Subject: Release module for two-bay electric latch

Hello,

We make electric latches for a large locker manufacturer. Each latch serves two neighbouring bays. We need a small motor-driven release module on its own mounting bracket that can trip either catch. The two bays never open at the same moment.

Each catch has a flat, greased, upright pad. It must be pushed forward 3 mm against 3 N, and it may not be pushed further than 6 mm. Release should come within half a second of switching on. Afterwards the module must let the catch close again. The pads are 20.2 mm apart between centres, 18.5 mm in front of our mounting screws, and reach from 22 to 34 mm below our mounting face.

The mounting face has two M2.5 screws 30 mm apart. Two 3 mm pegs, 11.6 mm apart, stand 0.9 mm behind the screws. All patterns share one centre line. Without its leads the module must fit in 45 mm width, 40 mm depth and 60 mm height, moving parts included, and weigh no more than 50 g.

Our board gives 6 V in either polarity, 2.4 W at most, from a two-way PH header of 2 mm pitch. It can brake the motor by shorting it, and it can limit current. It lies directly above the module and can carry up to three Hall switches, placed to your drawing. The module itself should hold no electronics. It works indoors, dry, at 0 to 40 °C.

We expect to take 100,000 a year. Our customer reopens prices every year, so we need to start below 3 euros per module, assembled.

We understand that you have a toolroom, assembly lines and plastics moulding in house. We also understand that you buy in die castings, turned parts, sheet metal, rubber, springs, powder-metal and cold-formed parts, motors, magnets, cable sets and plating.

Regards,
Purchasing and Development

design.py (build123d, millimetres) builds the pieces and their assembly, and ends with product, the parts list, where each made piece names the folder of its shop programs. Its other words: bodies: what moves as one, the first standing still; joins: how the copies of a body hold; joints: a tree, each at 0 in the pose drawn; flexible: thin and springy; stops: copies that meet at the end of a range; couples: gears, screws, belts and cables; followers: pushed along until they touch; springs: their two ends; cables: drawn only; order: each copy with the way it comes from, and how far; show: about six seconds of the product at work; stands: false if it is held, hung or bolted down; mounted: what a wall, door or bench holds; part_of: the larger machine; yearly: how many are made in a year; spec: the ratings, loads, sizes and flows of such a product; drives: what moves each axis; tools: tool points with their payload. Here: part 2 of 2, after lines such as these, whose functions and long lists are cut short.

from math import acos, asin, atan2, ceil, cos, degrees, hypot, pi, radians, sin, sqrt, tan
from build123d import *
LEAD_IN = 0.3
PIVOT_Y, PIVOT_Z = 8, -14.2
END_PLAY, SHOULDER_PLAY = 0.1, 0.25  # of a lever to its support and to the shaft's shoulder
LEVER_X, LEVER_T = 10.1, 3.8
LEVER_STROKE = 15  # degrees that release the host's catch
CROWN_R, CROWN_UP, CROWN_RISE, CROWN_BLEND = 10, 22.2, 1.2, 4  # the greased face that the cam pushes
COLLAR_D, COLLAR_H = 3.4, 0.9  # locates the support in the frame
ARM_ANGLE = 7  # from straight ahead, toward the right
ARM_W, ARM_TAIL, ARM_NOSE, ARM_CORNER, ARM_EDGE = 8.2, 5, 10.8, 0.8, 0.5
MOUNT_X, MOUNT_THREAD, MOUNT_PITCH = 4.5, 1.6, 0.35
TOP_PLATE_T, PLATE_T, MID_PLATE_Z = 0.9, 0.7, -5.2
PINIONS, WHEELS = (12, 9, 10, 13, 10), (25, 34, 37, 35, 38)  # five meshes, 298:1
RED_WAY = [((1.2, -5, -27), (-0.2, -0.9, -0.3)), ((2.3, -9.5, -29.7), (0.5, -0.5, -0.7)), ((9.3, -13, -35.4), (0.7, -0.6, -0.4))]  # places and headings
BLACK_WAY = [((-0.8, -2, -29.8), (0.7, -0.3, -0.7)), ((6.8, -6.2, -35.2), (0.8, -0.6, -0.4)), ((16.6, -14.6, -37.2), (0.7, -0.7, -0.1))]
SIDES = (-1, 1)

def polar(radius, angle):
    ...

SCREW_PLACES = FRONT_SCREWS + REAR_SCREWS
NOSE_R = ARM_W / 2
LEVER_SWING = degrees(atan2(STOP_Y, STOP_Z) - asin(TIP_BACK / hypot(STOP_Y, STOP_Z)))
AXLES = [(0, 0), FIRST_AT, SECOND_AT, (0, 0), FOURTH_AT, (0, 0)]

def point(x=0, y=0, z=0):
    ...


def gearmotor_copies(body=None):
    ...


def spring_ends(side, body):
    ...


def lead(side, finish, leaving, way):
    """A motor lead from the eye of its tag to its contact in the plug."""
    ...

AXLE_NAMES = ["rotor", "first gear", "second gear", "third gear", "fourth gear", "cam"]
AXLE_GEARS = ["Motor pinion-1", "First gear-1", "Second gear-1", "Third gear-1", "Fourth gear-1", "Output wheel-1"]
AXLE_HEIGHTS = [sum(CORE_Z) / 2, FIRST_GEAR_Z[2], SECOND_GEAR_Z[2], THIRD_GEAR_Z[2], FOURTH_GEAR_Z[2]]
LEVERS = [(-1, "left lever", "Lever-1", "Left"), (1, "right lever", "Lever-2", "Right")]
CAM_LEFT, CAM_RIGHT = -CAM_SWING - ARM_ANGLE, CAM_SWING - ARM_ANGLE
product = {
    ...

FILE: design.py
    "joints": [
        {"name": "cam", "type": "hinge", "on": "frame", "moves": "cam", "at": point(), "axis": [0, 0, 1], "range": [CAM_LEFT, CAM_RIGHT]},
        *[{"name": body, "type": "hinge", "on": "frame", "moves": body, "at": point(side * LEVER_X, PIVOT_Y, PIVOT_Z), "axis": [-1, 0, 0], "range": [0, LEVER_SWING]} for side, body, _, _ in LEVERS],
        *[{"name": body, "type": "hinge", "on": "frame", "moves": body, "at": point(*axle, z), "axis": [0, 0, 1]} for body, axle, z in zip(AXLE_NAMES, AXLES, AXLE_HEIGHTS)],
    ],
    "couples": [{"follows": AXLE_NAMES[k], "drive": AXLE_NAMES[k + 1], "ratio": -WHEELS[k] / PINIONS[k], "between": AXLE_GEARS[k:k + 2]} for k in reversed(range(len(PINIONS)))],
    "followers": [{"joint": body, "between": [copy, "Cam arm-1"], "toward": -1} for _, body, copy, _ in LEVERS],
    "stops": [{"joint": body, "at": angle, "between": [copy, "Frame-1"]} for _, body, copy, _ in LEVERS for angle in (0, LEVER_SWING)],
    "springs": [{"copy": f"{hand} spring-1", **spring_ends(side, body)} for side, body, _, hand in LEVERS],
    # The speed is that without load and the peak that at stall; at the rated torque the arm makes about 43 rpm
    "drives": [{"joint": "cam", "by": ["Motor can-1", "Rotor core-1"], "rated": 0.045, "peak": 0.17, "speed": 348}],
    "tools": [{"on": "Cam arm-1", "at": point(*polar(ARM_NOSE + NOSE_R, ARM_ANGLE - 90), PIVOT_Z + CROWN_UP), "payload_kg": 0.3}],
    # One rail: 6 V DC from the host's 1 A H-bridge, 0.04 A running free and 0.4 A at stall, through the plug (2 A).
    # The motor is its only load: red lead to the right brush tag, black lead to the left one, both AWG 26.
    # At each Hall switch's signal the host brakes the motor, by shorting it through the bridge
    # When it does not know where the arm stands it seeks home at 2 V: 90 degrees a second, 0.13 N m at most on a backstop.
    # A cut at 0.2 A or after one second guards only against a jammed catch or a lost signal.
    # The module has no brake, encoder, board or stop button of its own.
    "cables": [
        lead(1, "red plastic", [-0.5, -0.8, -0.4], RED_WAY),
        lead(-1, "black plastic", [0.5, -0.3, -0.8], BLACK_WAY),
    ],
    "order": [
        {"put": ["Frame-1"]},
        {"put": gearmotor_copies(), "from": [0, 0, -1], "travel": 15},
        {"put": ["Motor screw-1", "Motor screw-2"], "from": [0, 0, 1], "travel": 15},
        # Each spring goes onto its support's boss, its tang into the hole.
        *[{"group": f"{hand} side", "steps": [{"put": [f"{hand} support-1"]}, {"put": [f"{hand} spring-1"], "from": [-side, 0, 0], "travel": 10}]} for side, _, _, hand in LEVERS],
        # The levers lie tipped forward, ahead of the free springs' hooks, so nothing is wound here. The supports are pressed
        # home on the knurls with their top faces on one flat, which makes the set one rigid piece at the frame's hole pitch.
        {"group": "lever set", "steps": [
            {"put": ["Cross shaft-1"]},
            *[{"put": [copy], "from": [side, 0, 0], "travel": 15} for side, _, copy, _ in LEVERS],
            *[{"put": [f"@{hand} side"], "from": [side, 0, 0], "travel": 15} for side, _, _, hand in LEVERS],
        ]},
        # One gripper lifts the set by its supports. The other pushes both toes forward with 1 N, which winds the springs,
        # until the crowns are through the window; its front edge then holds the preload.
        {"put": ["@lever set"], "path": [[0, 0, -COLLAR_H - END_PLAY], [0, CROWN_RISE + LEAD_IN, 0], [0, 0, -45]]},
        {"put": [f"Support screw-{k + 1}" for k in range(len(SCREW_PLACES))], "from": [0, 0, 1], "travel": 15},
        {"group": "arm", "steps": [{"put": ["Cam arm-1"]}, {"put": ["Home magnet-1"], "from": [0, 0, 1], "travel": 8}]},
        {"put": ["@arm"], "from": [0, 0, 1], "travel": 15},  # epoxy in the bore, which the shaft wipes upward; 20 N need no backing
        {"put": ["Plug-1"], "from": [0, 0, 1], "travel": 10},  # the leads' crimped contacts latch into it
    ],
    "show": [
        {"move": {"cam": CAM_RIGHT}, "seconds": 1.5},
        {"move": {"cam": -ARM_ANGLE}, "seconds": 1.5},
        {"move": {"cam": CAM_LEFT}, "seconds": 1.5},
        {"move": {"cam": 0}, "seconds": 1.5},
    ],
    "stands": False,
    "mounted": ["Frame-1"],
    "part_of": "two-bay electric latch",
    "spec": {
        "grams": 40,
        "volts": 6,
        "watts": 2.4,
        "work": [{"drive": "cam", "by": "motor", "out": body, "travel": LEVER_STROKE, "newtons": 50, "rated": 45} for _, body, _, _ in LEVERS],  # N mm: 3 N at a toe are 50 at its lever and, greased, 30 at the arm
        "loads": [{"joint": "cam", "newton_metres": 0.17}],  # stalled on a jammed catch or a backstop, should the host not cut the rail
    },
}
# The gearmotor's two threads are as long as its top plate is thick; the screws fill them.
product["pieces"]["Gearbox top plate"]["threads"] = [{"male": False, "d": MOUNT_THREAD, "pitch": MOUNT_PITCH, "from": [side * MOUNT_X, 0, TOP_PLATE_T], "to": [side * MOUNT_X, 0, 0]} for side in SIDES]
